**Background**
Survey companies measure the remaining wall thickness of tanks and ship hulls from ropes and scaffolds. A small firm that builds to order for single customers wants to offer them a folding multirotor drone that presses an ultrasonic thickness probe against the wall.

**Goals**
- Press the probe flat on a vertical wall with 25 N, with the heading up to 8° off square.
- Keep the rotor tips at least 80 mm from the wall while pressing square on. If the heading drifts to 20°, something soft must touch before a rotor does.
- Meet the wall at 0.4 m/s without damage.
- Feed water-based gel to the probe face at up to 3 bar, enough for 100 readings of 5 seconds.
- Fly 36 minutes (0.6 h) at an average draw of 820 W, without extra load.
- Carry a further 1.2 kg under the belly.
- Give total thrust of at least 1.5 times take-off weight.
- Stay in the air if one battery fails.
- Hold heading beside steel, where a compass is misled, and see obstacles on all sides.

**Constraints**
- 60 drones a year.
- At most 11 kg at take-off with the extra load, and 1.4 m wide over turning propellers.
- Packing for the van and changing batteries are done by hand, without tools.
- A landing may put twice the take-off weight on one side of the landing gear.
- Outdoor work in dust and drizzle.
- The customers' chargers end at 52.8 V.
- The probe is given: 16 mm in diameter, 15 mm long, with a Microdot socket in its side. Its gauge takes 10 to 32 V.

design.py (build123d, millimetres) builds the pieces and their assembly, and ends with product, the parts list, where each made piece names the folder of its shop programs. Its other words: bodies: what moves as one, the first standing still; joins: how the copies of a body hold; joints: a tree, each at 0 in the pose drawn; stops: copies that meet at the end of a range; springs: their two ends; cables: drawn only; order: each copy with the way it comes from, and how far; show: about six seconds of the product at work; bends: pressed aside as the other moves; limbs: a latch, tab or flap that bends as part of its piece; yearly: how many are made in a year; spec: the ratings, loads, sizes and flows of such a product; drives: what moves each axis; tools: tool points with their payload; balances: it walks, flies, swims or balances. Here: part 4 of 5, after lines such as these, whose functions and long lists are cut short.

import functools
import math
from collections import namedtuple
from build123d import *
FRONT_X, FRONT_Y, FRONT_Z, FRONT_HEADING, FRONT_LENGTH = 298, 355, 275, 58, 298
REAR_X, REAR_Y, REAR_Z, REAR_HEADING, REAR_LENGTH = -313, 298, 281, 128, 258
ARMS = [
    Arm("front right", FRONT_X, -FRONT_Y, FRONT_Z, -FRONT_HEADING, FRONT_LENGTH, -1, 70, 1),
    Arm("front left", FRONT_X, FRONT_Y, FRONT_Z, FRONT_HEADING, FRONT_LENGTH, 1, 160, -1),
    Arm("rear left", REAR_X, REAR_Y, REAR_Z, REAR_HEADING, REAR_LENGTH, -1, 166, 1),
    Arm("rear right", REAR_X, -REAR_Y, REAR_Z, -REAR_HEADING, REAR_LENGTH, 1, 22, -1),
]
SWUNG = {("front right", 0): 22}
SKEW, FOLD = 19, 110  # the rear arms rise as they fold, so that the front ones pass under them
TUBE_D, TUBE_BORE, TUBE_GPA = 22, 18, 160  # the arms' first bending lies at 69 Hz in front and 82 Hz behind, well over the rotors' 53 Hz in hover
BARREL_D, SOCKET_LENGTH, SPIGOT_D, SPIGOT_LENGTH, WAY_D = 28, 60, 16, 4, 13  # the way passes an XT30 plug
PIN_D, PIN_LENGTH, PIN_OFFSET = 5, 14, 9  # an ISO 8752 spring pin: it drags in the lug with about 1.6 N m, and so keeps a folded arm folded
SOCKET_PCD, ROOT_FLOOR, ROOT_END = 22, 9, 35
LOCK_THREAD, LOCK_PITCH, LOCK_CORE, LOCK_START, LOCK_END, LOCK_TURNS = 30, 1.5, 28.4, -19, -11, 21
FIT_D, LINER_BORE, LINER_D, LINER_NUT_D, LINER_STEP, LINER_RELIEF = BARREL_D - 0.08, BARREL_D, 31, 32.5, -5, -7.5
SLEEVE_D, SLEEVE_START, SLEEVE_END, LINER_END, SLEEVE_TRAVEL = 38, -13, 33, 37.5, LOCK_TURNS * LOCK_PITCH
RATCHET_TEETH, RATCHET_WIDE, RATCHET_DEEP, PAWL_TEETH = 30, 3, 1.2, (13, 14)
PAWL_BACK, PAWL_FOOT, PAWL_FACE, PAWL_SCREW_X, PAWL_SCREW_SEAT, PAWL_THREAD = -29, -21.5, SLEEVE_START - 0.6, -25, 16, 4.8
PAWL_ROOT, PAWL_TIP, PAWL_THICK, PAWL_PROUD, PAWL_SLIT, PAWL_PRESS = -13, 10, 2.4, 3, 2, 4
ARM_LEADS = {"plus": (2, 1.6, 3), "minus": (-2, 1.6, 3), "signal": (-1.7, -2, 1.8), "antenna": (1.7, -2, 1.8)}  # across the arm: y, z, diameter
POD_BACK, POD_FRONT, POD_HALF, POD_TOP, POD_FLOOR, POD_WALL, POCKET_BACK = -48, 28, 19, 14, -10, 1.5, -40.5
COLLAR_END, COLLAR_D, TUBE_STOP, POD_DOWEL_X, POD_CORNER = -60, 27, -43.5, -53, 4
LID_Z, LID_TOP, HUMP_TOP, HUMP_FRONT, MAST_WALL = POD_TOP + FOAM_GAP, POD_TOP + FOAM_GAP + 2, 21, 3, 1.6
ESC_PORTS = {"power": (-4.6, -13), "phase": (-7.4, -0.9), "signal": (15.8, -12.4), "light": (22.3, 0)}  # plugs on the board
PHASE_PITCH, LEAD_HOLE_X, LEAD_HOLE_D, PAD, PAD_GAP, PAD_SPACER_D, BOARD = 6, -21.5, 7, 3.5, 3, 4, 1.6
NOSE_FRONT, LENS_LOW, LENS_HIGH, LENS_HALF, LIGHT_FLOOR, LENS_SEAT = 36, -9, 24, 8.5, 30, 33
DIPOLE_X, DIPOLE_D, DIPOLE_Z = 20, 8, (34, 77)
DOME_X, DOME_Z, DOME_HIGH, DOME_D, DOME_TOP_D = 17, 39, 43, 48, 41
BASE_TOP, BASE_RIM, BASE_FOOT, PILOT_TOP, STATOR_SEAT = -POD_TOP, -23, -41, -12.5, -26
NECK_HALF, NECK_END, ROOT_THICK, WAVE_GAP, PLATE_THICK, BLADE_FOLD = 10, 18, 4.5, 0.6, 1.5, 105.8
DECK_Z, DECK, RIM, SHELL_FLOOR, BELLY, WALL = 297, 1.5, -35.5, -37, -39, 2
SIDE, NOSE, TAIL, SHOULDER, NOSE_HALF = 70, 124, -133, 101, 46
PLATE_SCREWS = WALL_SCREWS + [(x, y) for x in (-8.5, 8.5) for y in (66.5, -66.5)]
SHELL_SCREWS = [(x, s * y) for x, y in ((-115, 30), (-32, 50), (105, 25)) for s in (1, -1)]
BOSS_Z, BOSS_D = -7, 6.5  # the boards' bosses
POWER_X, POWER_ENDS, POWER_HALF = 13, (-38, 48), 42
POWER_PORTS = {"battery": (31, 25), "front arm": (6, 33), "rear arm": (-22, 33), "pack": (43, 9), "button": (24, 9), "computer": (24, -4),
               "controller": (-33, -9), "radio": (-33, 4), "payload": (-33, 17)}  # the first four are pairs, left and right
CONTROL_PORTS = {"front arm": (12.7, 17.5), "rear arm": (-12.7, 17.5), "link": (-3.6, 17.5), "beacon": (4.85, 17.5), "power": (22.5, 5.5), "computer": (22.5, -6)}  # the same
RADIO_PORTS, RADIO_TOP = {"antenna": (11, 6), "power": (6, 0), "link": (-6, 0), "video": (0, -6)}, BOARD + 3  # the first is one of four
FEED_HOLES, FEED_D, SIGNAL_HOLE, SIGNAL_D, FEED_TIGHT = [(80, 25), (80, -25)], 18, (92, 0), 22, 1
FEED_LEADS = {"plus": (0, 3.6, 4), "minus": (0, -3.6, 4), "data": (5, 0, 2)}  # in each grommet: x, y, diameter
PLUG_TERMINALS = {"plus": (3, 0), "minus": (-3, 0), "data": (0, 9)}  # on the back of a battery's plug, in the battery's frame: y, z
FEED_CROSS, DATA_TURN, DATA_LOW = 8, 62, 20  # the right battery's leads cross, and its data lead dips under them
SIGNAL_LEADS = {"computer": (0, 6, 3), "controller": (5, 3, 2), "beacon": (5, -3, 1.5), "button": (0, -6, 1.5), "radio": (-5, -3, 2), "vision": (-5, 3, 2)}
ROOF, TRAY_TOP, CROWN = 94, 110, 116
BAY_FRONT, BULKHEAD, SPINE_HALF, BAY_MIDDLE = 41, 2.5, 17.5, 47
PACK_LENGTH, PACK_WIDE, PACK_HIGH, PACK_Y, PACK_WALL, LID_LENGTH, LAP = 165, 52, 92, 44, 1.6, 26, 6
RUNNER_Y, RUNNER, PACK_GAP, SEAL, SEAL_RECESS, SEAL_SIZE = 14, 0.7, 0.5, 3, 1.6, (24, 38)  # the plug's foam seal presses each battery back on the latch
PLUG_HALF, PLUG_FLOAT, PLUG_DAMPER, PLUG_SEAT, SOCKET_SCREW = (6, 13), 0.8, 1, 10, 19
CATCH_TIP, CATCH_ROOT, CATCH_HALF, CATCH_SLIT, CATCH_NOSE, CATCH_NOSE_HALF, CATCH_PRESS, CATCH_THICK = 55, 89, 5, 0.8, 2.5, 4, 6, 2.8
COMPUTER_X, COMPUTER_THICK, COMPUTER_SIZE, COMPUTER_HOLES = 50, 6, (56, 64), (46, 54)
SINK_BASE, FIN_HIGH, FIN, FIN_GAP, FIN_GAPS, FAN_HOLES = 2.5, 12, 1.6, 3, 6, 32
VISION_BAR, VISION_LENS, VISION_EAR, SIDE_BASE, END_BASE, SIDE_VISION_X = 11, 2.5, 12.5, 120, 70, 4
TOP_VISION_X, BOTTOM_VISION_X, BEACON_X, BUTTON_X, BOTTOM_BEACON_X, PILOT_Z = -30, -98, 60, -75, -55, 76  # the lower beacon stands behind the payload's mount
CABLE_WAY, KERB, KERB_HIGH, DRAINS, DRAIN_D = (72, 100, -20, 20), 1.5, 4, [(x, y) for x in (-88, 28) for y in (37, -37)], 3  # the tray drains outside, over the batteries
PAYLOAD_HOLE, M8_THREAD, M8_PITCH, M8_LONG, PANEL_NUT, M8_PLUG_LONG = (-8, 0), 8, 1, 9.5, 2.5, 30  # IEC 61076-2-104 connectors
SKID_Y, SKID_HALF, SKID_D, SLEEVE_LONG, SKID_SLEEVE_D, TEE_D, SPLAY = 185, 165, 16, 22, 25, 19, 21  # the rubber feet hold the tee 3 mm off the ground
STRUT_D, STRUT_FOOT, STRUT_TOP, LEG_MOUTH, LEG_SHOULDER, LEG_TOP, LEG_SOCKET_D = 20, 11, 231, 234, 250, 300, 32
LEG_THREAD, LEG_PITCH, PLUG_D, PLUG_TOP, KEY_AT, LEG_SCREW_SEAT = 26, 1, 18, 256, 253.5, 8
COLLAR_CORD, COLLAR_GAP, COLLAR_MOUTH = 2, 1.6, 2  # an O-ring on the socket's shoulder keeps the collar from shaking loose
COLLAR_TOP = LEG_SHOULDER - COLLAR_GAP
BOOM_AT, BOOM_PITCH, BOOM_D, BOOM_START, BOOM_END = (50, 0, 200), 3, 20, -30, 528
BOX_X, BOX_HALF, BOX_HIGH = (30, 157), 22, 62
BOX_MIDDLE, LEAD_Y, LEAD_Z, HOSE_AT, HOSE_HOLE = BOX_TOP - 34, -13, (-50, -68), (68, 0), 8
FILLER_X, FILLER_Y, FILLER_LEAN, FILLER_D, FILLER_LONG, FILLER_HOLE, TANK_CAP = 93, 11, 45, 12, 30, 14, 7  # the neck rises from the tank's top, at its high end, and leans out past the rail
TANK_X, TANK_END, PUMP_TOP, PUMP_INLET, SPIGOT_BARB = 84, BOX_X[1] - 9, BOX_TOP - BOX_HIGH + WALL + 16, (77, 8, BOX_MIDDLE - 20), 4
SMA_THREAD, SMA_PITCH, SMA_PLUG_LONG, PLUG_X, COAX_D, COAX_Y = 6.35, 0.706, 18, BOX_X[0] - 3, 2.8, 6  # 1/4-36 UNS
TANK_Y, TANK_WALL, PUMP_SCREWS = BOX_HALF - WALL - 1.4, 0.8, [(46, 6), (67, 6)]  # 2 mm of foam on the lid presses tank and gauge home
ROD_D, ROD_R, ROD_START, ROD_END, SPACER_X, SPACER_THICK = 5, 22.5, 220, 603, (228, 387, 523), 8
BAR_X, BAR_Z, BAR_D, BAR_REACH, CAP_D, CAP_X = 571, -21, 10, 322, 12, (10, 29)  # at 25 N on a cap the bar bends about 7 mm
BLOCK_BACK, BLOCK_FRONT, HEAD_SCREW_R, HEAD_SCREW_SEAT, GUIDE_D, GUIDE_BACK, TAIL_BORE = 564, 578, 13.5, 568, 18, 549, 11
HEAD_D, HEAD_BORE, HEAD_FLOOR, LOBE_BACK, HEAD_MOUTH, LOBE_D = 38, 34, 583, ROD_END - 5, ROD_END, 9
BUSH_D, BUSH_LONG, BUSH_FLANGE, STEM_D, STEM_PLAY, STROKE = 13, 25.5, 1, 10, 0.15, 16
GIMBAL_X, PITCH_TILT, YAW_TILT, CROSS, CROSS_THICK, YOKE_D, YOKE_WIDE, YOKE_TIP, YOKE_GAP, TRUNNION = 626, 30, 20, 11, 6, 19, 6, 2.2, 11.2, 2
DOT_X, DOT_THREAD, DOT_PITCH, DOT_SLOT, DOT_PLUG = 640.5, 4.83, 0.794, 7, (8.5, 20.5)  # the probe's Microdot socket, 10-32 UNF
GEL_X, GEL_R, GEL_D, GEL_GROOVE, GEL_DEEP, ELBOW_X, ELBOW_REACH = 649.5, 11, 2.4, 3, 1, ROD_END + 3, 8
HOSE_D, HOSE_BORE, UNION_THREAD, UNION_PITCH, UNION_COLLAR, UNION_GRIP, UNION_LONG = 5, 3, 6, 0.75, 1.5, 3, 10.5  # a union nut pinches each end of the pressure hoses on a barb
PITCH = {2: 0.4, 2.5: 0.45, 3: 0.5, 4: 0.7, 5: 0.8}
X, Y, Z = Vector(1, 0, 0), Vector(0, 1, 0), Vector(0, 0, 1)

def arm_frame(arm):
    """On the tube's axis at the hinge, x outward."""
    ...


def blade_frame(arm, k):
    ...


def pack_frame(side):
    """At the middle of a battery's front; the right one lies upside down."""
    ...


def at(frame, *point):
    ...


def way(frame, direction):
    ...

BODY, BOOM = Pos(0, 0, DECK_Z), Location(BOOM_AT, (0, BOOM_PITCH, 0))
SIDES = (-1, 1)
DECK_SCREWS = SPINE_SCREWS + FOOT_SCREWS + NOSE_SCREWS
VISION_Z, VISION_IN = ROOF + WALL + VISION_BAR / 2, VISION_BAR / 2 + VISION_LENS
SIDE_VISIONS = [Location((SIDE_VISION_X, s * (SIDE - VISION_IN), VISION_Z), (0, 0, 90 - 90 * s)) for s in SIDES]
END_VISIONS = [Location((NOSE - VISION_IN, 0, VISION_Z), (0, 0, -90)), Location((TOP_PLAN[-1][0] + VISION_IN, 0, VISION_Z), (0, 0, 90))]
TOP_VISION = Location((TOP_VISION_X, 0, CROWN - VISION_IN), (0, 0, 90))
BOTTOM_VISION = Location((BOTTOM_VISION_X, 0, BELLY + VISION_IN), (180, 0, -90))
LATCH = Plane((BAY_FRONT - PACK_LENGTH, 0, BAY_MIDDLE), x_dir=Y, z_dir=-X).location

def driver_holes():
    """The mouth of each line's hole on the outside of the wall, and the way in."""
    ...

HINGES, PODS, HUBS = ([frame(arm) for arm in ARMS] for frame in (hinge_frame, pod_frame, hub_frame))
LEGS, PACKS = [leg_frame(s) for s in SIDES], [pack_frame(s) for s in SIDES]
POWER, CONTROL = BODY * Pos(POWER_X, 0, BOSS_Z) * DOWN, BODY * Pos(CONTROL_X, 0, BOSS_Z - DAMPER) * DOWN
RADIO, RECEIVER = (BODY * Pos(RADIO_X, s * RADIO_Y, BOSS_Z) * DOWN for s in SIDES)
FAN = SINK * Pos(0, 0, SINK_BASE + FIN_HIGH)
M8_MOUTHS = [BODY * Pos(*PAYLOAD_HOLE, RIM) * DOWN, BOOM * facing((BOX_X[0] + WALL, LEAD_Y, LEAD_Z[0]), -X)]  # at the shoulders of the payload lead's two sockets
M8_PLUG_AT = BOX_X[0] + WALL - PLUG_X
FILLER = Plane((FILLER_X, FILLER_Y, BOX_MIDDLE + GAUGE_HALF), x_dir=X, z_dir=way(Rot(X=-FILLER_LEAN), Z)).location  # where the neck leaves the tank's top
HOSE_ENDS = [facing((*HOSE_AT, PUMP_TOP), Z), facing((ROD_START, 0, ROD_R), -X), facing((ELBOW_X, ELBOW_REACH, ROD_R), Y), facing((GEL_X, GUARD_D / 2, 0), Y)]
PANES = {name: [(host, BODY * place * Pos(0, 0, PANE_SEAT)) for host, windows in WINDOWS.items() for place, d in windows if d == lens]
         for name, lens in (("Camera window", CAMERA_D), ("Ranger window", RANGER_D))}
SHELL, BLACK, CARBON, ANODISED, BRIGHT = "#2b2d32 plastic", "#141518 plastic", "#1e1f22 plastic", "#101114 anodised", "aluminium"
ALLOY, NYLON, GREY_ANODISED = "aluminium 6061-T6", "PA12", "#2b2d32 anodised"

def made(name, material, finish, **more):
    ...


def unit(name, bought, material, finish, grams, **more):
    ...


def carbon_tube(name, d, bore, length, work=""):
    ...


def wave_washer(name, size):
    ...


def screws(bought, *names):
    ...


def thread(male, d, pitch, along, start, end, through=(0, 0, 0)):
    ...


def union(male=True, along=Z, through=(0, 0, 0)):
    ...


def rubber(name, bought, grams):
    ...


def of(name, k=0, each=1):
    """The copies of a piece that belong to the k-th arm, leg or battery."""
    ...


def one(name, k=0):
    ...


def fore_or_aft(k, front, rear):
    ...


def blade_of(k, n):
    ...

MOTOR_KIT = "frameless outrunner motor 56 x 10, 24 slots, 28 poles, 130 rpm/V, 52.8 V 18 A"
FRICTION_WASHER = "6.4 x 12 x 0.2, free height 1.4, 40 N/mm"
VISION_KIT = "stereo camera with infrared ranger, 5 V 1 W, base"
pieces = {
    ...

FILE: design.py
    **made("Motor pod", ALLOY, GREY_ANODISED), **made("Thermal pad", "silicone", "#8fa3b8 plastic"),
    **made("Antenna mast", NYLON, SHELL), **made("Receiver mast", NYLON, SHELL), **made("Receiver dome", NYLON, BLACK),
    **made("Red lens", "resin", "#f0606a plastic", folder="light_lens"), **made("Status lens", "resin", "#6b6e72 plastic", folder="light_lens"),
    **made("Motor base", ALLOY, ANODISED), **made("Rotor bell", "aluminium 7075-T6", ANODISED), **made("Motor shaft", "stainless steel 420", "stainless steel"),
    **made("Propeller hub", "aluminium 7075-T6", ANODISED), **made("Hub plate", "aluminium 7075-T6", ANODISED),
    **made("Blade CCW", "PA6-GF30", BLACK), **made("Blade CW", "PA6-GF30", BLACK),
    **made("Leg socket", ALLOY, GREY_ANODISED, threads=thread(True, LEG_THREAD, LEG_PITCH, Z, LEG_MOUTH, LEG_SHOULDER - 2)), **made("Leg plug", ALLOY, ANODISED),
    **made("Leg collar", ALLOY, GREY_ANODISED, threads=thread(False, LEG_THREAD, LEG_PITCH, Z, COLLAR_TOP - COLLAR_MOUTH, STRUT_TOP + 2.5)),
    **made("Leg tee", NYLON, BLACK), **made("Skid sleeve", "rubber EPDM", "black rubber"),
    **made("Belly mount", "aluminium 5052-H32", ANODISED), **made("Clamp half", ALLOY, BRIGHT), **made("Box rail", "aluminium 5052-H32", BRIGHT),
    **made("Gauge box", NYLON, "#262b34 plastic"), **made("Box lid", NYLON, "#262b34 plastic"), **made("Rod spacer", NYLON, BLACK),
    **made("Tip block", ALLOY, BRIGHT), **made("Cap post", NYLON, BLACK), **made("Red cap", "silicone", "#e0263c plastic"),
    **made("Head barrel", ALLOY, BRIGHT), **made("Slide bush", "acetal (POM)", "white plastic"), **made("Plunger", ALLOY, BRIGHT),
    **made("Gimbal cross", "brass C360", "brass"),
    **made("Probe holder", ALLOY, BRIGHT), **made("Probe guard", "acetal (POM)", "white plastic"),
    **made("Push spring", "stainless steel 304", "stainless steel"), **made("Flex spring", "stainless steel 304", "stainless steel"),
    **made("Camera window", "acrylic", "clear"), **made("Ranger window", "acrylic", "clear"), **made("Module pad", "silicone", "#8fa3b8 plastic"),
    **made("Plunger skirt", ALLOY, BRIGHT), **made("Belly plate", "aluminium 5052-H32", ANODISED),
    **{name: piece for foam in ("Cover gasket", "Pod gasket", "Plug seal", "Swell pad") for name, piece in made(foam, "foam", "black rubber").items()},
    **carbon_tube("Front arm tube", TUBE_D, TUBE_BORE, FRONT_LENGTH + TUBE_STOP - ROOT_FLOOR, f", {TUBE_GPA} GPa lengthwise, cross-drilled"),
    **carbon_tube("Rear arm tube", TUBE_D, TUBE_BORE, REAR_LENGTH + TUBE_STOP - ROOT_FLOOR, f", {TUBE_GPA} GPa lengthwise, cross-drilled"),
    **carbon_tube("Leg strut", STRUT_D, STRUT_D - 2, STRUT_TOP - STRUT_FOOT), **carbon_tube("Skid tube", SKID_D, SKID_D - 2, 2 * SKID_HALF - 6),
    **carbon_tube("Boom tube", BOOM_D, BOOM_D - 2, BOOM_END - BOOM_START), **carbon_tube("Boom rod", ROD_D, 3, ROD_END - ROD_START),
    **carbon_tube("Crossbar", BAR_D, BAR_D - 2, 2 * BAR_REACH),
    **unit("Motor stator", MOTOR_KIT, "electrical steel", "#59606a paint", 95), **unit("Motor winding", MOTOR_KIT, "copper", "copper", 50),
    **unit("Motor rotor", MOTOR_KIT, "steel", "steel", 39),
    **unit("Cell stack", "lithium polymer cells, 12 in series, 5935 mAh 274 Wh 52.8 V, with thermistor", "lithium polymer", "aluminium", 1210),
    **unit("Battery manager", "battery management and protection board 12S 60 A, with fuse, hot-swap switch in the plus lead, 3.3 V standby output, wake input and blade socket", "FR4", "green", 32),
    **unit("Battery plug", "blade connector 60 V 60 A, floating panel plug", "PBT-GF30", BLACK, 12),
    **unit("Computer", "vision computer module 24 V 10 W, with 5 V outputs for cameras and fan", "FR4", "green", 45), **unit("Fan", "fan 40 x 10, 5 V 0.8 W", "PBT-GF30", BLACK, 14),
    **unit("Radio", "2.4 GHz video and control radio module 12 V 4 W", "FR4", "steel", 14), **unit("Satellite receiver", "two-antenna RTK receiver module 5 V 1 W", "FR4", "steel", 12),
    **unit("Radio antenna", "2.4 GHz sleeve dipole antenna 8 x 43", "ABS", BLACK, 4), **unit("Satellite antenna", "helix GNSS antenna 28 x 34", "FR4", "#b8862e plastic", 10),
    **unit("Pilot camera", "pilot camera module 5 V 1 W", "ABS", BLACK, 9), **unit("Side vision module", f"{VISION_KIT} {SIDE_BASE}", "aluminium", "#050608 plastic", 20),
    **unit("End vision module", f"{VISION_KIT} {END_BASE}", "aluminium", "#050608 plastic", 14),
    **unit("Upright vision module", f"{VISION_KIT} {END_BASE}, upright", "aluminium", "#050608 plastic", 14),
    **unit("Beacon", "LED beacon 5 V 1 W", "PC", "white plastic", 3), **unit("Power button", "sealed push button switch 12 mm, 24 V 0.1 A", "PBT-GF30", BLACK, 3),
    **unit("Pod light", "LED module 12 V 0.7 W", "FR4", "white plastic", 1),
    **unit("Thickness gauge", "ultrasonic thickness gauge module with 2.4 GHz link and 6 V pump output, 10 to 32 V 2 W", "aluminium", "#c8a020 paint", 110,
           threads=[*thread(True, M8_THREAD, M8_PITCH, X, BOX_X[0] + WALL - M8_LONG, BOX_X[0] + 1, (0, LEAD_Y, LEAD_Z[0])),
                    *thread(True, SMA_THREAD, SMA_PITCH, X, BOX_X[0] + WALL - M8_LONG, BOX_X[0] + 1, (0, LEAD_Y, LEAD_Z[1]))]),
    **unit("Payload socket", "M8 panel socket, 4 poles, 60 V 4 A, IP67", "brass", "nickel", 5, threads=thread(True, M8_THREAD, M8_PITCH, Z, -M8_LONG, -0.5)),
    **unit("Panel nut", "thin panel nut M8 x 1", "brass", "nickel", 0.8, threads=thread(False, M8_THREAD, M8_PITCH, Z, 0, PANEL_NUT)),
    **unit("Payload plug", "M8 cable plug, 4 poles, keyed, IP67", "PA6", BLACK, 5, threads=thread(False, M8_THREAD, M8_PITCH, Z, 0, 5)),
    **unit("Gauge plug", "SMA cable plug", "brass", "nickel", 3, threads=thread(False, SMA_THREAD, SMA_PITCH, Z, 0, 5)),
    **unit("Probe plug", "Microdot cable plug", "brass", "nickel", 1.5, threads=thread(False, DOT_THREAD, DOT_PITCH, Z, 0, 5)),
    **unit("Gel tank", "flat bottle 70 ml with a slanted neck on top and a barbed pick-up tube, full of gel", "PETG", "white plastic", 85,
           threads=thread(True, FILLER_D, 1.5, way(FILLER, Z), FILLER_LONG + 1 - TANK_CAP, FILLER_LONG, FILLER.position)),
    **unit("Tank cap", "screw cap 12 mm with an air inlet valve", "PP", BLACK, 1, threads=thread(False, FILLER_D, 1.5, Z, 1 - TANK_CAP, 0)),
    **unit("Neck seal", "self-adhesive foam tape 12 x 1.5, once round the neck", "EPDM foam", "black rubber", 0.2),
    **unit("Hose clip", "self-adhesive clip for a 5 mm hose", "PA6", BLACK, 0.3),
    **unit("Hose nut", "knurled union nut M6 x 0.75 for a 5 x 3 hose", "stainless steel", "stainless steel", 1.3, threads=union(False)),
    **unit("Gel pump", "geared peristaltic pump 6 V 2 W, 6 ml/min at 3 bar, with a barbed inlet and a union outlet for a 5 x 3 hose", "ABS", "#3060a8 plastic", 48,
           threads=[{"male": False, "d": 3, "pitch": PITCH[3], "from": (*p, PUMP_TOP - 16), "to": (*p, PUMP_TOP - 8)} for p in PUMP_SCREWS] + union(through=(*HOSE_AT, PUMP_TOP))),
    **unit("Probe", "ultrasonic probe 5 MHz, 13 mm crystal, 16 x 15, with a side Microdot socket", "stainless steel", "stainless steel", 17,
           threads=thread(True, DOT_THREAD, DOT_PITCH, Y, DOT_PLUG[0] + 4, DOT_PLUG[0], (DOT_X, 0, 0))),
    **unit("Membrane", "oiled polyurethane probe membrane 16 mm", "rubber", "#e8d48a plastic", 0.3),
    **unit("Damper", "silicone damping grommet with a steel sleeve, for a 4.3 hole", "silicone", "#3060a8 plastic", 0.2),
    **unit("Plug damper", "silicone damping grommet with a steel sleeve, for a 5 hole", "silicone", "#3060a8 plastic", 0.2),
    **unit("Box spacer", "aluminium spacer 6 x 3.2 x 16", "aluminium", BRIGHT, 0.9), **unit("Lead bush", "nylon snap bush for a 7 hole", "PA6", BLACK, 0.1),
    **unit("Motor lead bush", "nylon snap bush for a 10 hole", "PA6", BLACK, 0.1),
    **unit("Controller spacer", "aluminium spacer 4 x 2.2 x 3", "aluminium", BRIGHT, 0.07),
    **unit("Hose nipple", "hose nipple, 3 mm shank, barbed union for a 5 x 3 hose", "stainless steel", "stainless steel", 1.2, threads=union()),
    **unit("Hose elbow", "hose elbow, 3 mm shank, barbed union for a 5 x 3 hose", "stainless steel", "stainless steel", 2.1, threads=union(True, Y, (ELBOW_X - ROD_END, ELBOW_REACH, 0))),
    **unit("Hose barb", "hose fitting M4, barbed union for a 5 x 3 hose", "stainless steel", "stainless steel", 1.3, threads=thread(True, 4, PITCH[4], Z, -4.5, 0) + union()),
    **unit("Inlet mesh", "self-adhesive water-repellent filter mesh 58 x 44", "polyester fabric", BLACK, 0.3),
    **unit("Outlet mesh", "self-adhesive water-repellent filter mesh 30 x 68", "polyester fabric", BLACK, 0.2),
    **unit("Vent membrane", "self-adhesive vent and burst membrane 12 mm", "polyester fabric", BLACK, 0.05),
    **unit("Pod vent", "self-adhesive vent membrane 7 mm", "polyester fabric", BLACK, 0.02),
    **unit("Balancing putty", "two-part balancing putty, a dab of about 0.1 g", "epoxy", "#3060a8 plastic", 0.1),
    **unit("Hinge pin", "slotted spring pin ISO 8752 5 x 14", "stainless spring steel 301", "stainless steel", 1.3),
    **unit("Tank pad", "self-adhesive foam pad 40 x 20 x 2", "EPDM foam", "black rubber", 0.2),
    **rubber("Cable clamp", "slit strain relief insert for a 13 hole, 4 leads", 0.9), **rubber("Boom grommet", "slit strain relief insert for an 18 hole, 1 lead", 2),
    **rubber("Feed grommet", "slit sealing grommet for an 18 hole, 3 leads", 1), **rubber("Signal grommet", "slit sealing grommet for a 22 hole, 6 leads", 1.6),
    **rubber("Hose grommet", "rubber grommet for an 8 hole, 5 bore", 0.3), **rubber("Blanking plug", "rubber blanking plug for an 8 hole", 0.25), **rubber("Buffer", "hollow rubber buffer 27 x 20 x 17, 60 Shore A", 5),
    **wave_washer("Shaft washer", "8.1 x 10 x 0.15, free height 1, 30 N/mm"), **wave_washer("Blade washer", FRICTION_WASHER), **wave_washer("Latch washer", FRICTION_WASHER),
    **unit("Latch screw", "shoulder screw ISO 7379 6 x 6, M5", "steel", "blackened steel", 5, threads=thread(True, 5, 0.8, Z, 0, -9.5)),
    **screws("ISO7380 M3x6", "Shell screw"), **screws("ISO7380 M3x8", "Plate screw", "Blade screw", "Pump screw"), **screws("ISO7380 M3x16", "Hub screw"),
    **screws("ISO7380 M2.5x6", "Pawl screw"), **screws("ISO7380 M2.5x12", "Mast screw"), **screws("ISO7380 M4x10", "Mount screw"),
    **screws("TAPPING 2.9x9.5", "Deck screw", "Tray screw", "Cover screw", "Lid screw", "Plug screw"), **screws("TAPPING 2.9x16", "Computer screw"),
    **screws("TAPPING 2.2x6.5", "Camera screw", "Vision screw"), **screws("ISO10642 M3x10", "Motor screw"),
    **screws("ISO4762 M2x8", "Controller screw"), **screws("ISO4762 M2.5x8", "Board screw"), **screws("ISO4762 M2.5x12", "Damper screw"), **screws("ISO4762 M2.5x14", "Head screw", "Guard screw"),
    **screws("ISO4762 M3x6", "Key screw"), **screws("ISO4762 M3x12", "Socket screw"), **screws("ISO4762 M3x16", "Fan screw"), **screws("ISO4762 M4x16", "Leg screw"),
    **{name: {"bought": bought} for name, bought in {
        "Box screw": "ISO4762 M3x25", "Short clamp bolt": "ISO4762 M3x35", "Clamp bolt": "ISO4762 M3x40", "Clamp nut": "ISO10511 M3", "Box insert": "INSERT M3x5",
        "Latch insert": "INSERT M5x8", "Plate nut": "CLINCH M3", "Trim washer": "ISO7089 M3", "Collar ring": "ORING 26x2",
        "Socket dowel": "ISO2338 3x8", "Root dowel": "ISO2338 3x6", "Pod dowel": "ISO2338 3x6", "Leg dowel": "ISO2338 4x12", "Leg key": "ISO2338 3x30", "Gimbal pin": "ISO2338 2x6", "Shaft clip": "DIN6799 6",
        "Bearing outer ring": "BEARING 688", "Bearing inner ring": "BEARING 688"}.items()},
}

# Screws in metal threads go in with medium thread locker, which is not listed as a join
PACK_NAMES = ("right battery", "left battery")
bodies, joins, joints, stops, limbs, drives, order = {"body": ["Centre frame-1"]}, [], [], [], [], [], []


def join(how, *pairs):
    joins.extend([a, b, how] for a, b in pairs)


def joint(name, kind, on, moves, frame, axis, **more):
    joints.append({"name": name, "type": kind, "on": on, "moves": moves, "at": frame.position, "axis": way(frame, axis), **more})


def stop(name, values, *between):
    stops.extend({"joint": name, "at": v, "between": list(between)} for v in values)


def put(names, frame=None, direction=None, travel=None, **more):
    step = {"put": [names] if isinstance(names, str) else names, **more}
    return {**step, "from": way(frame, direction), "travel": travel} if frame else step


def group(name, *steps):
    return {"group": name, "steps": list(steps)}


def stowed(arm, toward):
    """Joint values that lay both blades side by side, at that angle to the way back along the arm."""
    turn = (arm.heading + 180 + toward * math.copysign(1, arm.y) - 90 - arm.phase + 180) % 360 - 180
    return {f"{arm.name} rotor": turn * arm.sense, **{f"{arm.name} blade {n + 1}": (90, -90)[n] - SWUNG.get((arm.name, n), 0) for n in (0, 1)}}


STOWED = {name: value for arm in ARMS for name, value in stowed(arm, 110 if arm.x > 0 else 180).items()}
UNLOCKED = {f"{arm.name} lock": 360 * LOCK_TURNS for arm in ARMS}
PAWLS_BACK = {f"{arm.name} pawl": PAWL_PRESS for arm in ARMS}

# ---- The four arms, each built complete on its hinge socket
for k, (arm, hinge, pod, hub) in enumerate(zip(ARMS, HINGES, PODS, HUBS)):
    n = arm.name
    socket, root, sleeve, liner, ring, housing, base, bell, shaft, prop = (one(p, k) for p in (
        "Hinge socket", "Arm root", "Lock sleeve", "Sleeve liner", "Stop ring", "Motor pod", "Motor base", "Rotor bell", "Motor shaft", "Propeller hub"))
    spar, mast, lens = fore_or_aft(k, "Front arm tube", "Rear arm tube"), fore_or_aft(k, "Antenna mast", "Receiver mast"), fore_or_aft(k, "Red lens", "Status lens")
    antenna, dome = fore_or_aft(k, "Radio antenna", "Satellite antenna"), of("Receiver dome", k - 2) if k >= 2 else []
    outer, inner = of("Bearing outer ring", k, 2), of("Bearing inner ring", k, 2)
    pin, pawl, dowels, clamps, vents = one("Hinge pin", k), one("Lock pawl", k), of("Pod dowel", k, 2), of("Cable clamp", k, 2), of("Pod vent", k, 2)
    bodies[f"{n} arm"] = [root, ring, spar, housing, base, mast, lens, antenna, *dome, *outer, *dowels, *vents, clamps[1], *of("Motor screw", k, 4), *of("Mast screw", k, 2),
                          *of("Controller screw", k, 4), *of("Controller spacer", k, 4),
                          *(one(p, k) for p in ("Root dowel", "Lead bush", "Motor lead bush", "Pod gasket", "Thermal pad", "Speed controller", "Pod light", "Motor stator", "Motor winding"))]
    bodies[f"{n} sleeve"] = [sleeve, liner]
    bodies[f"{n} rotor"] = [bell, shaft, prop, *inner, *(one(p, k) for p in ("Motor rotor", "Balancing putty", "Shaft washer", "Shaft clip", "Hub plate")),
                            *of("Blade washer", k, 2), *of("Trim washer", k, 2), *of("Blade screw", k, 2), *of("Hub screw", k, 2)]
    join("press", (pin, socket), (one("Socket dowel", k), socket), (one("Root dowel", k), root), *((d, housing) for d in dowels), *((r, base) for r in outer), (shaft, bell), (clamps[0], socket), (clamps[1], housing))
    join("press", (one("Lead bush", k), housing), (one("Motor lead bush", k), base))
    join("glue", (spar, root), (spar, housing), (one("Pod gasket", k), mast), (ring, spar), (sleeve, liner), (one("Motor stator", k), base), (one("Motor rotor", k), bell), (lens, mast), (one("Pod light", k), mast), (antenna, mast), *((d, mast) for d in dome))
    join("glue", (one("Balancing putty", k), bell), *((v, housing) for v in vents))
    joint(f"{n} fold", "hinge", "body", f"{n} arm", hinge * Pos(0, PIN_OFFSET, 0), Z, range=[0, FOLD], holds_by=[pin, root], after={**STOWED, f"{n} pawl": PAWL_PRESS, f"{n} lock": UNLOCKED[f"{n} lock"]})
    stop(f"{n} fold", (0, FOLD), root, socket)
    joint(f"{n} lock", "screw", f"{n} arm", f"{n} sleeve", hinge, X, pitch=LOCK_PITCH, range=[0, UNLOCKED[f"{n} lock"]], comes_out=True, after={f"{n} pawl": PAWL_PRESS}, holds_by=[pawl, sleeve])
    limbs.append({"name": f"{n} pawl", "of": pawl, "at": at(hinge, PAWL_FACE - PAWL_THICK / 2, -LINER_NUT_D / 2, PAWL_ROOT), "axis": way(hinge, -Y), "range": [0, PAWL_PRESS],
                  "box": [(PAWL_FACE - PAWL_THICK - PAWL_SLIT / 2, -SLEEVE_D, PAWL_ROOT), (SLEEVE_START + 2 * RATCHET_DEEP, 0, PAWL_TIP + 0.5)]})
    stop(f"{n} lock", (0,), liner, root)
    stop(f"{n} lock", (UNLOCKED[f"{n} lock"],), liner, ring)
    joint(f"{n} rotor", "hinge", f"{n} arm", f"{n} rotor", hub, Z * arm.sense)
    drives.append({"joint": f"{n} rotor", "by": [one("Motor stator", k), one("Motor rotor", k)], "rated": 0.9, "peak": 1.3, "speed": 30000, "brake": False})
    for b in (0, 1):
        name, swung = f"{n} blade {b + 1}", SWUNG.get((n, b), 0)
        bodies[name] = [blade_of(k, b)]
        ends = [round(s * BLADE_FOLD - swung, 1) for s in SIDES]
        joint(name, "hinge", f"{n} rotor", name, blade_frame(arm, b), Z, range=ends, holds_by=[one("Blade washer", 2 * k + b), blade_of(k, b)])
        stop(name, ends, blade_of(k, b), prop)
    order += [
        # With shaft and magnets in, the bell is spun on the balancing machine, and putty goes on its light side.
        group(f"{n} bell", put(bell), put(shaft, pod, Z, 45), put(one("Motor rotor", k), pod, Z, 30), put(one("Balancing putty", k), pod, Z, 30)),
        group(f"{n} motor", put(base), put(one("Motor lead bush", k), pod, -Z, 12), put([outer[0], inner[0]], pod, Z, 10), put([outer[1], inner[1]], pod, -Z, 10),
              put([one("Motor stator", k), one("Motor winding", k)], pod, -Z, 25), put(f"@{n} bell", pod, -Z, 45),
              put(one("Shaft washer", k), pod, Z, 8), put(one("Shaft clip", k), pod, -X, 15)),
        group(f"{n} mast", put(mast), put(one("Pod gasket", k), pod, -Z, 30), put(one("Pod light", k), pod, X, 12), put(lens, pod, X, 10),
              put(antenna, pod, Z if dome else -Z, 70), *(put(d, pod, Z, 45) for d in dome)),
        group(f"{n} pod", put(housing), *(put(v, pod, -s * Y, 10) for v, s in zip(vents, SIDES)), put(one("Lead bush", k), pod, Z, 35), put(f"@{n} motor", pod, -Z, 15), put(of("Motor screw", k, 4), pod, Z, 40)),
        group(f"{n} root", put(root), put(spar, hinge, X, 35), put(one("Root dowel", k), hinge, -Y, 10)),
        group(f"{n} sleeve", put(sleeve), put(liner, hinge, -X, 60)),
        # The harness, with its plugs on, is drawn through the open arm; then the slit clamps go over it, and it is plugged into the controller.
        group(f"{n} arm", put(socket), put(f"@{n} root", hinge, X, 20), put(pin, hinge, Z, 25), put(f"@{n} sleeve", hinge, X, arm.length), put(ring, hinge, X, arm.length),
              put(f"@{n} pod", hinge, X, 25), *(put(d, pod, s * Y, 10) for d, s in zip(dowels, SIDES)), put(clamps[0], hinge, -X, 12),
              put(pawl, hinge, -X, 55), *(put(p, hinge, s * Z, 10) for p, s in zip(of("Pawl screw", k, 2), SIDES)), put(one("Socket dowel", k), hinge, -X, 8),
              {"put": [clamps[1]], "path": [way(pod, 8 * X), 30 * Z]}, put(one("Thermal pad", k), pod, Z, 35), put(of("Controller spacer", k, 4), pod, Z, 35),
              put(one("Speed controller", k), pod, Z, 35), put(of("Controller screw", k, 4), pod, Z, 35),
              {"put": [f"@{n} mast"], "path": [way(pod, 4 * X), 40 * Z]}, put(of("Mast screw", k, 2), pod, Z, 15)),
        # The blades come weighed and paired by their moment. The propeller is then balanced on an arbor: a trim washer is changed for a lighter or a larger one.
        group(f"{n} propeller", put(prop), put([blade_of(k, b) for b in (0, 1)], hub, -Z, 12), put(of("Blade washer", k, 2), hub, -Z, 6),
              put(one("Hub plate", k), hub, -Z, 6), put(of("Trim washer", k, 2), hub, -Z, 6), put(of("Blade screw", k, 2), hub, -Z, 12)),
    ]

# ---- Legs and batteries
for k, (leg, pack, name) in enumerate(zip(LEGS, PACKS, PACK_NAMES)):
    strut, tee, skid, case, lid = (one(p, k) for p in ("Leg strut", "Leg tee", "Skid tube", "Battery case", "Battery lid"))
    cells, pads, vent, seal = one("Cell stack", k), of("Swell pad", k, 2), one("Vent membrane", k), one("Plug seal", k)
    join("glue", (one("Leg plug", k), strut), (strut, tee), (skid, tee), (lid, case), (cells, case), *((p, cells) for p in pads), (vent, case),
         (one("Battery manager", k), lid), (seal, "Battery bay-1"))
    join("press", (one("Leg key", k), one("Leg socket", k)), *((d, "Centre frame-1") for d in of("Leg dowel", k, 2)), *((s, skid) for s in of("Skid sleeve", k, 2)))
    bodies[name] = [case, lid, cells, *pads, vent, one("Battery manager", k)]
    joint(name, "slide", "body", name, pack, -X, range=[-PACK_GAP, PACK_LENGTH], comes_out=True, after={"latch catch": CATCH_PRESS, "latch": 90}, holds_by=["Battery latch-1", case])
    stop(name, (-PACK_GAP,), lid, "Battery bay-1")
    order += [
        group(f"leg socket {k + 1}", put(one("Leg socket", k)), put(one("Leg key", k), leg, X, 35), put(one("Collar ring", k), leg, -Z, 20)),
        group(f"leg {k + 1}", put(strut), put(one("Leg plug", k), leg, Z, 35), put(one("Leg collar", k), leg, -Z, 250), put(tee, leg, -Z, 40), put(skid, leg, X, 210),
              *(put(one("Skid sleeve", 2 * k + b), leg, s * X, 25) for b, s in enumerate(SIDES))),
        group(f"{name} lid", put(lid), put(one("Battery manager", k), pack, -X, 40)),
        group(f"{name} cells", put(cells), *(put(p, pack, s * Y, 6) for p, s in zip(pads, SIDES))),
        group(name, put(case), put(vent, pack, -X, 5), put(f"@{name} cells", pack, X, 145), put(f"@{name} lid", pack, X, 25)),
    ]
bodies["latch"] = ["Battery latch-1"]
joint("latch", "hinge", "body", "latch", BODY * LATCH, Z, range=[0, 90], after={"latch catch": CATCH_PRESS}, holds_by=["Battery bay-1", "Battery latch-1"])
stop("latch", (0, 90), "Battery latch-1", "Battery bay-1")
CATCH_X = BAY_FRONT - PACK_LENGTH + CATCH_THICK / 2
limbs += [{"name": "latch catch", "of": "Battery bay-1", "at": at(BODY, CATCH_X, 0, CATCH_ROOT), "axis": -Y, "range": [0, CATCH_PRESS],
           "box": [(CATCH_X - WALL - CATCH_NOSE, -CATCH_HALF - 0.4, CATCH_TIP - 0.4), (CATCH_X + WALL, CATCH_HALF + 0.4, CATCH_ROOT)]}]

# ---- Probe head
bodies["plunger"] = ["Plunger-1", "Plunger skirt-1", "Flex spring-1", *of("Gimbal pin", 0, 2)]
bodies["cross"] = ["Gimbal cross-1"]
bodies["probe"] = ["Probe holder-1", "Probe-1", "Membrane-1", "Probe guard-1", "Probe plug-1", "Hose barb-1", "Hose nut-4", *of("Guard screw", 0, 2), *of("Gimbal pin", 1, 2)]
GIMBAL = BOOM * Pos(GIMBAL_X, 0, 0)
joint("probe slide", "slide", "body", "plunger", GIMBAL, -X, range=[0, STROKE])
joint("probe pitch", "hinge", "plunger", "cross", GIMBAL, Y, range=[-PITCH_TILT, PITCH_TILT])
joint("probe yaw", "hinge", "cross", "probe", GIMBAL, Z, range=[-YAW_TILT, YAW_TILT])
stop("probe slide", (0,), "Key screw-1", "Plunger-1")
stop("probe slide", (STROKE,), "Plunger-1", "Slide bush-1")
stop("probe pitch", (-PITCH_TILT, PITCH_TILT), "Gimbal cross-1", "Plunger-1")
stop("probe yaw", (-YAW_TILT, YAW_TILT), "Gimbal cross-1", "Probe holder-1")
join("press", *((p, "Plunger-1") for p in of("Gimbal pin", 0, 2)), *((p, "Probe holder-1") for p in of("Gimbal pin", 1, 2)), ("Slide bush-1", "Head barrel-1"),
     *((one("Red cap", k), one("Cap post", k)) for k in (0, 1)), *((g, "Boom tube-1") for g in of("Boom grommet", 0, 2)))
join("press", *((p, "Centre frame-1") for p in of("Blanking plug", 0, 16)), *((n, "Belly plate-1") for n in of("Plate nut", 0, len(SHELL_SCREWS))))
join("press", *((i, "Gauge box-1") for i in of("Box insert", 0, 4)), ("Latch insert-1", "Battery bay-1"))  # knurled, and set with heat
join("glue", *((rod, holder) for rod in of("Boom rod", 0, 3) for holder in (*of("Rod spacer", 0, 3), "Tip block-1")), ("Crossbar-1", "Tip block-1"),
     *((p, "Crossbar-1") for p in of("Cap post", 0, 2)), ("Hose nipple-1", "Boom rod-1"), ("Hose elbow-1", "Boom rod-1"), ("Tank pad-1", "Box lid-1"), ("Neck seal-1", "Gel tank-1"), ("Hose clip-1", "Clamp half-2"),
     *((s, "Boom tube-1") for s in of("Rod spacer", 0, 3)), ("Plunger skirt-1", "Plunger-1"), ("Buffer-1", "Head barrel-1"),
     *((m, "Nose shell-1") for m in ("Inlet mesh-1", *of("Outlet mesh", 0, 2))), ("Cover gasket-1", "Top cover-1"),
     ("Beacon-1", "Top cover-1"), ("Power button-1", "Top cover-1"), ("Beacon-2", "Bottom shell-1"), *((p, "Centre frame-1") for p in of("Module pad", 0, 2)))
join("clamp", *((p, "Boom tube-1") for p in of("Clamp half", 0, 6)))

order += [
    group("guard", put("Probe guard-1"), put("Hose barb-1", BOOM, Y, 10), put("Hose nut-4", BOOM, Y, 12), put("Membrane-1", BOOM, -X, 22), put("Probe-1", BOOM, -X, 22), put("Probe plug-1", BOOM, Y, 18)),
    group("plunger", put("Plunger-1"), put("Plunger skirt-1", BOOM, -X, 70), put("Gimbal cross-1", BOOM, X, 12),
          *(put(one("Gimbal pin", b), BOOM, s * Y, 10) for b, s in enumerate(SIDES)), put("Probe holder-1", BOOM, X, 15),
          *(put(one("Gimbal pin", 2 + b), BOOM, s * Z, 10) for b, s in enumerate(SIDES)), put("Flex spring-1", BOOM, X, 45), put("@guard", BOOM, X, 20),
          put(of("Guard screw", 0, 2), BOOM, X, 25)),
    group("head", put("Head barrel-1"), put("Slide bush-1", BOOM, X, 70), put("Buffer-1", BOOM, X, 30), put("Push spring-1", BOOM, X, 45), put("Tip block-1", BOOM, -X, 35),
          put(of("Head screw", 0, 3), BOOM, -X, 25), put("@plunger", BOOM, X, 80), put("Key screw-1", BOOM, -Z, 15), put("Crossbar-1", BOOM, Y, 360),
          *(put(one("Cap post", b), BOOM, s * Y, 18) for b, s in enumerate(SIDES)), put(of("Red cap", 0, 2), BOOM, X, 22)),
    group("box lid", put("Box lid-1"), put("Tank pad-1", BOOM, -Y, 15)),
    group("gel supply", put("Gel tank-1"), put("Neck seal-1", BOOM * FILLER, Z, 28), put("Tank cap-1", BOOM * FILLER, Z, 10), put("Gel pump-1", BOOM, -X, 10), put("Hose nut-1", BOOM, Z, 12)),
    group("box", put("Gauge box-1"), put(of("Box insert", 0, 4), BOOM, Z, 10), put("Hose grommet-1", BOOM, Z, 8),
          {"put": ["Thickness gauge-1"], "path": [way(BOOM, (M8_LONG + 0.3) * X), way(BOOM, 45 * Y)]},
          put("Panel nut-2", BOOM, -X, 10), put(["Payload plug-2", "Gauge plug-1"], BOOM, -X, 10),
          put("@gel supply", BOOM, Y, 35), put(of("Pump screw", 0, 2), BOOM, -Z, 12), put("@box lid", BOOM, Y, 15), put(of("Lid screw", 0, 4), BOOM, Y, 14),
          put(of("Box spacer", 0, 4), BOOM, Z, 10), put(of("Box rail", 0, 2), BOOM, Z, 10), put(of("Box screw", 0, 4), BOOM, Z, 30)),
    group("boom", put("Boom tube-1"), *(put(s, BOOM, X, 320) for s in of("Rod spacer", 0, 3)), put("Boom grommet-1", BOOM, -X, 10), put("Boom grommet-2", BOOM, X, 10),
          put(of("Boom rod", 0, 3), BOOM, X, 330), put("Hose nipple-1", BOOM, -X, 12), put("Hose nut-2", BOOM, -X, 12), put("@head", BOOM, X, 70),
          put("Hose elbow-1", BOOM, X, 12), put("Hose nut-3", BOOM, Y, 12)),
    group("payload", put("@box"), put(of("Clamp half", 1, 3), BOOM, Z, 20), put("@boom", BOOM, Z, 20), put(of("Clamp half", 0, 3), BOOM, Z, 20), put("Belly mount-1", BOOM, Z, 20),
          put(of("Clamp bolt", 0, 4) + of("Short clamp bolt", 0, 2), BOOM, Z, 80), put(of("Clamp nut", 0, 6), BOOM, -Z, 10), put("Hose clip-1", BOOM, -Y, 10)),
]


# ---- Body, and then all together
def glazed(shell):
    """The steps that set a shell's panes, each on a closed bead of polyurethane adhesive."""
    return [put(one(name, k), place, Z, 6) for name, panes in PANES.items() for k, (host, place) in enumerate(panes) if host == shell]


join("glue", *((one(name, k), host) for name, panes in PANES.items() for k, (host, _) in enumerate(panes)))
order += [
    *(group(f"plug {k + 1}", put(one("Battery plug", k)), put(of("Plug damper", k, 2), BODY, X, 8)) for k in (0, 1)),
    group("bay", put("Battery bay-1"), put("Latch insert-1", BODY, -X, 12), put(of("Plug seal", 0, 2), BODY, -X, 15), *(put(f"@plug {k + 1}", BODY, X, 20) for k in (0, 1)),
          put(of("Plug screw", 0, 4), BODY, X, 12),
          put("Computer-1", BODY, X, 12), put("Heat sink-1", BODY, X, 12), put(of("Computer screw", 0, 4), BODY, X, 25), put("Fan-1", BODY, X, 12), put(of("Fan screw", 0, 4), BODY, X, 20)),
    group("nose", put("Nose shell-1"), *glazed("Nose shell-1"), put("Inlet mesh-1", BODY, -X, 20), *(put(one("Outlet mesh", b), BODY, -s * Y, 20) for b, s in enumerate(SIDES)),
          put("Pilot camera-1", BODY, -X, 20), put(of("Camera screw", 0, 2), BODY, -X, 12)),
    group("tray", put("Top tray-1"), *({"put": [name], "path": [way(p, -3 * Y), 20 * Z]} for name, p in zip(of("Side vision module", 0, 2) + of("End vision module", 0, 2), SIDE_VISIONS + END_VISIONS)),
          put("Upright vision module-1", BODY, Z, 15), put(of("Vision screw", 0, 10), BODY, Z, 15), *glazed("Top tray-1")),
    group("cover", put("Top cover-1"), *glazed("Top cover-1"), put("Cover gasket-1", BODY, -Z, 6), put(["Beacon-1", "Power button-1"], BODY, -Z, 12)),
    group("belly", put("Bottom shell-1"), *glazed("Bottom shell-1"), put(["Upright vision module-2", "Beacon-2"], BODY, Z, 45), put(of("Vision screw", 5, 2), BODY, Z, 45)),
    group("plate", put("Belly plate-1"), put(of("Plate nut", 0, len(SHELL_SCREWS)), BODY, Z, 5), put("Payload socket-1", BODY, Z, 15), put("Panel nut-1", BODY, -Z, 12)),
    group("controller", put("Flight controller-1"), put(of("Damper", 0, 4), BODY, -Z, 8)),
    put("Centre frame-1"),
    *(step for k, (arm, hinge) in enumerate(zip(ARMS, HINGES)) for step in (put(f"@{arm.name} arm", hinge, X, 25), put(of("Socket screw", k, 4), hinge, -X, 15))),
    *(put(one("Blanking plug", b), BODY, -inward, 14) for b, (_, inward) in enumerate(driver_holes())), put([*of("Feed grommet", 0, 2), "Signal grommet-1"], BODY, Z, 8),
    put("@bay", BODY, Z, 15), put("@nose", BODY, X, 90), put(of("Deck screw", 0, len(DECK_SCREWS)), BODY, -Z, 45),
    put("@tray", BODY, Z, 15), put(of("Tray screw", 0, 4), BODY, Z, 25), put("@cover", BODY, Z, 15), put(of("Cover screw", 0, 6), BODY, Z, 15),
    put(of("Module pad", 0, 2), BODY, -Z, 40), put(["Power board-1", "Radio-1", "Satellite receiver-1"], BODY, -Z, 40), put(of("Board screw", 0, 8), BODY, -Z, 40),
    put("@controller", BODY, -Z, 40), put(of("Damper screw", 0, 4), BODY, -Z, 40),
    put("@plate", BODY, -Z, 20), put(of("Plate screw", 0, len(PLATE_SCREWS)), BODY, -Z, 12), put("@belly", BODY, -Z, 45), put(of("Shell screw", 0, 6), BODY, -Z, 12),
    *(step for k, (leg, s) in enumerate(zip(LEGS, SIDES)) for step in (
        put(of("Leg dowel", k, 2), BODY, s * Y, 12), put(f"@leg socket {k + 1}", BODY, s * Y, 20), put(of("Leg screw", k, 2), BODY, s * Y, 35), put(f"@leg {k + 1}", leg, -Z, 30))),
    *(put(f"@{name}", BODY, -X, PACK_LENGTH + 10) for name in PACK_NAMES), put("Battery latch-1", BODY, -X, 10), put("Latch washer-1", BODY, -X, 15), put("Latch screw-1", BODY, -X, 25),
    put("@payload", BODY, -Z, 20), put(of("Mount screw", 0, 4), BODY, -Z, 14), put("Payload plug-1", BODY, -Z, 10),
    *(step for k, arm in enumerate(ARMS) for step in (put(f"@{arm.name} propeller", BODY, -Z, 12), put(of("Hub screw", k, 2), BODY, -Z, 20))),
]

# ======================================================================== Cables
RED, DARK, SLEEVED, COAX, HOSE = "#b8222a plastic", "black rubber", "#3a3d44 plastic", "#6b4a2f plastic", "#f2ece6 plastic"
GH_TOP, CLIK_TOP, XT30_TOP, XT60_AXIS, XT60_LONG, BULLET = BOARD + 4.2, BOARD + 9, BOARD + 11, BOARD + 4, 16.4, 5
OVER_KERB, UNDER_COVER, ON_PLATE = ROOF + WALL + KERB_HIGH + 2, CROWN - WALL - 5, RIM + 4
cables = []


def on(body, frame, *points):
    return [(body, at(frame, p)) for p in points]


def inside(*points):
    return on("body", BODY, *points)


def lead(d, finish, *stretches):
    """A cable along straight runs, with each corner rounded to over three diameters."""
    bodies_of, p = zip(*(point for stretch in stretches for point in stretch))
    runs = [(b - a).normalized() for a, b in zip(p, p[1:])]
    through = [[bodies_of[0], p[0], runs[0]]]
    for k in range(1, len(p) - 1):
        back = 3.3 * d * math.tan(math.radians(runs[k - 1].get_angle(runs[k])) / 2)
        through += [[bodies_of[k], point, run] for point, run in ((p[k] - runs[k - 1] * back, runs[k - 1]), (p[k] + runs[k] * back, runs[k]))[:2 if back > 0.2 else 1]]
    cables.append({"d": d, "finish": finish, "through": [*through, [bodies_of[-1], p[-1], runs[-1]]]})


def port(board, ports, name, side=-1, top=GH_TOP, drop=9, shift=0):
    """The top of a plug under the deck, and the corner below it; side picks the left or right one of a pair."""
    x, y = ports[name]
    return on("body", board, (x + shift, -side * y, top), (x + shift, -side * y, top + drop))


def module(board, name, end=1, side=1, shift=0):
    x, y = RADIO_PORTS[name]
    return on("body", board, (end * x + shift, side * y, RADIO_TOP), (end * x + shift, side * y, 16))


def along_arm(arm, name):
    """From within the frame, through the hinge and the tube; between the two clamps, the waves give what folding takes."""
    frame, waves, (y, z, _) = arm_frame(arm), (arm.length - 100) // 20, ARM_LEADS[name]
    return (on("body", frame, (-SOCKET_LENGTH - 20, y, z), (-25, y, z))
            + on(f"{arm.name} arm", frame, (20, y, z), *((40 + 20 * k, y, z + 7 * (-1) ** k) for k in range(waves)), (arm.length - 70, y, z), (arm.length - 34, y, z)))


def through_deck(name, z):
    x, y, _ = SIGNAL_LEADS[name]
    return inside((SIGNAL_HOLE[0] + x, y, -22), (SIGNAL_HOLE[0] + x, y, z))


def up_to_computer(name):
    """Through the deck, past the fan, to a plug on the computer's top edge."""
    return through_deck(name, 81) + inside((COMPUTER_X + COMPUTER_THICK, SIGNAL_LEADS[name][1], 81))


def into_tray(y, z):
    return inside((COMPUTER_X + COMPUTER_THICK, y, 85), (80, y, 85), (80, y, z))


for k, (arm, pod) in enumerate(zip(ARMS, PODS)):
    body, side, end, top = f"{arm.name} arm", math.copysign(1, arm.y), "front arm" if arm.x > 0 else "rear arm", POD_FLOOR + PAD_GAP + BOARD
    for s, name, colour in ((1, "plus", RED), (-1, "minus", DARK)):
        x, y, loop = ESC_PORTS["power"][0] + 2.5 * s, ESC_PORTS["power"][1], LID_Z + 1
        lead(3, colour, port(POWER, POWER_PORTS, end, side, XT30_TOP, 12.5, 2.5 * s), along_arm(arm, name), on(body, pod, (-20, 2 * s, loop), (x, y, loop), (x, y, top - BOARD + XT30_TOP)))
    for n, (x, y) in zip((-1, 0, 1), ((1, -1.1), (-0.9, 0), (0.9, 1.1))):
        socket = ESC_PORTS["phase"][0], ESC_PORTS["phase"][1] + n * PHASE_PITCH
        lead(2, SLEEVED, on(body, pod, (*socket, top + BULLET), (*socket, 6.5), (LEAD_HOLE_X + x, y, 6.5), (LEAD_HOLE_X + x, y, STATOR_SEAT + 3.5)))
    plug = ESC_PORTS["signal"]
    lead(1.8, SLEEVED, port(CONTROL, CONTROL_PORTS, end, side), along_arm(arm, "signal"), on(body, pod, (-24, -4.6, 2), (-12, -4, 10), (*plug, 10), (*plug, top + 4.2)))
    plug = ESC_PORTS["light"]
    # The leads of light and antenna lie in loops, so that the mast can be held 70 mm over the pod, or beside it, to plug them in.
    low, high = top + 10, LENS_HIGH - 4.5
    lead(1.5, DARK, on(body, pod, (*plug, top + 4.2), (*plug, low), (20, 14, low), (-1, 14, low), (0, -7, low), (22, -9, low), (21, -9, high), (23, 0, high), (LIGHT_FLOOR, 0, high)))
    board, (x, z) = (RADIO, (DIPOLE_X, DIPOLE_Z[0])) if arm.x > 0 else (RECEIVER, (DOME_X, DOME_Z))
    lead(1.8, COAX, module(board, "antenna", math.copysign(1, arm.x), -side), along_arm(arm, "antenna"),
         on(body, pod, (-24, 4.6, 2), (-12, 4, 10), (16, 11, 10), (16, -7, 13), (1, -7, 16), (1, 8, 20), (x, 0, 23), (x, 0, z)))
# The right plug lies upside down, like its battery: plus is the outer terminal of both plugs, and the right one's data terminal is below.
for side, (hole_x, hole_y) in zip((1, -1), FEED_HOLES):
    mouth, level_z, upside_down = POWER_X + POWER_PORTS["battery"][0] + XT60_LONG, BOSS_Z - XT60_AXIS, side < 0
    terminals = {name: at(BODY.inverse() * pack_frame(side), PLUG_SEAT + 2, *place) for name, place in PLUG_TERMINALS.items()}
    for s, name, colour in ((1, "plus", RED), (-1, "minus", DARK)):
        start, x, y = terminals[name], hole_x + (s * FEED_CROSS if upside_down else 0), hole_y + FEED_LEADS[name][1]
        lead(4, colour, inside(start, (x, start.Y, start.Z), (hole_x, y, 9), (hole_x, y, level_z), (mouth, y, level_z)))
    start, x = terminals["data"], hole_x + FEED_LEADS["data"][0]
    turns = [(DATA_TURN, start.Y, start.Z), (x, start.Y, DATA_LOW)] if upside_down else [(x, start.Y, start.Z)]
    lead(2, SLEEVED, inside(start, *turns, (x, hole_y, 9), (x, hole_y, -22)), port(POWER, POWER_PORTS, "pack", side)[::-1])
for pack, name in zip(PACKS, PACK_NAMES):
    for y, d, colour in ((12, 4, RED), (-12, 4, DARK), (0, 1.5, SLEEVED)):
        lead(d, colour, on(name, pack, (-18, y, 18), (-8, y, 18)))
lead(2.5, SLEEVED, port(POWER, POWER_PORTS, "controller", drop=11), port(CONTROL, CONTROL_PORTS, "power")[::-1])
lead(2, SLEEVED, port(POWER, POWER_PORTS, "radio", top=CLIK_TOP, drop=7), module(RADIO, "power")[::-1])
lead(2, SLEEVED, port(CONTROL, CONTROL_PORTS, "link", -1), module(RADIO, "link")[::-1])
for s, colour in ((1, RED), (-1, SLEEVED)):
    lead(1.5, colour, port(CONTROL, CONTROL_PORTS, "link", 1, shift=s), module(RECEIVER, "link", shift=s)[::-1])
lead(3, SLEEVED, port(POWER, POWER_PORTS, "computer", drop=11), up_to_computer("computer"))
lead(2, SLEEVED, port(CONTROL, CONTROL_PORTS, "computer"), up_to_computer("controller"))
lead(2, SLEEVED, module(RADIO, "video"), up_to_computer("radio"))
lead(2, SLEEVED, on("body", BODY * BOTTOM_VISION, (0, 0, -VISION_BAR / 2), (0, 0, -VISION_BAR / 2 - 7)),
     inside((-70, 8, -20), (-30, 10, -27), (62, 8, -27), (62, 23, -32), (14, 26, -32), (14, 11, -32), (66, 3, -31)), up_to_computer("vision"))  # a loop, to take the bottom shell off
lead(1.5, DARK, on("body", FAN, (12, 20, 5), (12, 34, 5), (12, 34, -SINK_BASE - FIN_HIGH)))
lead(2, SLEEVED, inside((COMPUTER_X + COMPUTER_THICK, -10, 81), (70, -10, 81), (94, 0, PILOT_Z), (NOSE - 20, 0, PILOT_Z)))
for s in SIDES:
    lead(2, SLEEVED, into_tray(15 * s, VISION_Z), inside((34, 34 * s, VISION_Z), (34, s * (SIDE - VISION_IN - VISION_BAR / 2), VISION_Z)))
lead(2, SLEEVED, into_tray(3, VISION_Z), on("body", BODY * END_VISIONS[0], (-3, -VISION_BAR / 2, 0)))
lead(2, SLEEVED, into_tray(7, OVER_KERB), inside((60, 7, OVER_KERB), (40, 7, VISION_Z - 2)), on("body", BODY * END_VISIONS[1], (7, -VISION_BAR / 2, -2)))
lead(2, SLEEVED, into_tray(11, VISION_Z + 4), on("body", BODY * TOP_VISION, (11, -VISION_BAR / 2, -2.5)))
# Loops in the tray let the cover be laid aside; one on the belly plate lets the bottom shell hang 160 mm low while the plate is screwed on.
lead(1.5, DARK, port(CONTROL, CONTROL_PORTS, "beacon", -1), through_deck("beacon", OVER_KERB + 3),
     inside((0, -14, OVER_KERB + 3), (0, -1, OVER_KERB + 2), (BEACON_X, 0, OVER_KERB + 1), (BEACON_X, 0, UNDER_COVER)))
lead(1.5, DARK, port(POWER, POWER_PORTS, "button"), through_deck("button", OVER_KERB),
     inside((62, -8, OVER_KERB), (40, -8, VISION_Z - 2), (-80, -8, VISION_Z - 2), (-80, -32, VISION_Z - 2), (-44, -32, VISION_Z), (-44, 0, OVER_KERB + 1), (BUTTON_X, 0, OVER_KERB + 1), (BUTTON_X, 0, UNDER_COVER)))
lead(1.5, DARK, port(CONTROL, CONTROL_PORTS, "beacon", 1, drop=16),
     inside((-52, 42, ON_PLATE), (-77, 42, ON_PLATE), (-77, -30, ON_PLATE), (-38, -30, ON_PLATE), (-38, 0, -26), (BOTTOM_BEACON_X, 0, -26), (BOTTOM_BEACON_X, 0, SHELL_FLOOR + 5)))
lead(2, DARK, port(POWER, POWER_PORTS, "payload", top=CLIK_TOP, drop=7), inside((22, -18, -24), (22, 0, -22), (*PAYLOAD_HOLE, -22), (*PAYLOAD_HOLE, RIM + 6)))  # a loop, to lift the plate off
lead(3, DARK, on("body", M8_MOUTHS[0], (0, 0, M8_PLUG_AT + M8_PLUG_LONG), (0, 0, M8_PLUG_AT + M8_PLUG_LONG + 8)),
     on("body", BOOM, (-44, LEAD_Y, LEAD_Z[0]), (PLUG_X - M8_PLUG_LONG, LEAD_Y, LEAD_Z[0])))
lead(COAX_D, DARK, on("body", BOOM, (PLUG_X - SMA_PLUG_LONG, LEAD_Y, LEAD_Z[1]), (-12, LEAD_Y, LEAD_Z[1]), (-50, COAX_Y, -24), (-50, COAX_Y, 0), (BOOM_START, COAX_Y, 0),
                      (BOOM_END + 6.5, COAX_Y, 0), (GUIDE_BACK, 30, 5), (BLOCK_FRONT, 26, 5), (HEAD_MOUTH, 40, -2)),
     on("probe", BOOM, (DOT_X, 40, 0), (DOT_X, DOT_PLUG[1], 0)))
lead(1.5, RED, on("body", BOOM, (52, -7, -44), (52, 6, -44), (52, 6, PUMP_TOP + 26)))
HOSE_TIPS = [at(end, 0, 0, UNION_LONG) for end in HOSE_ENDS]
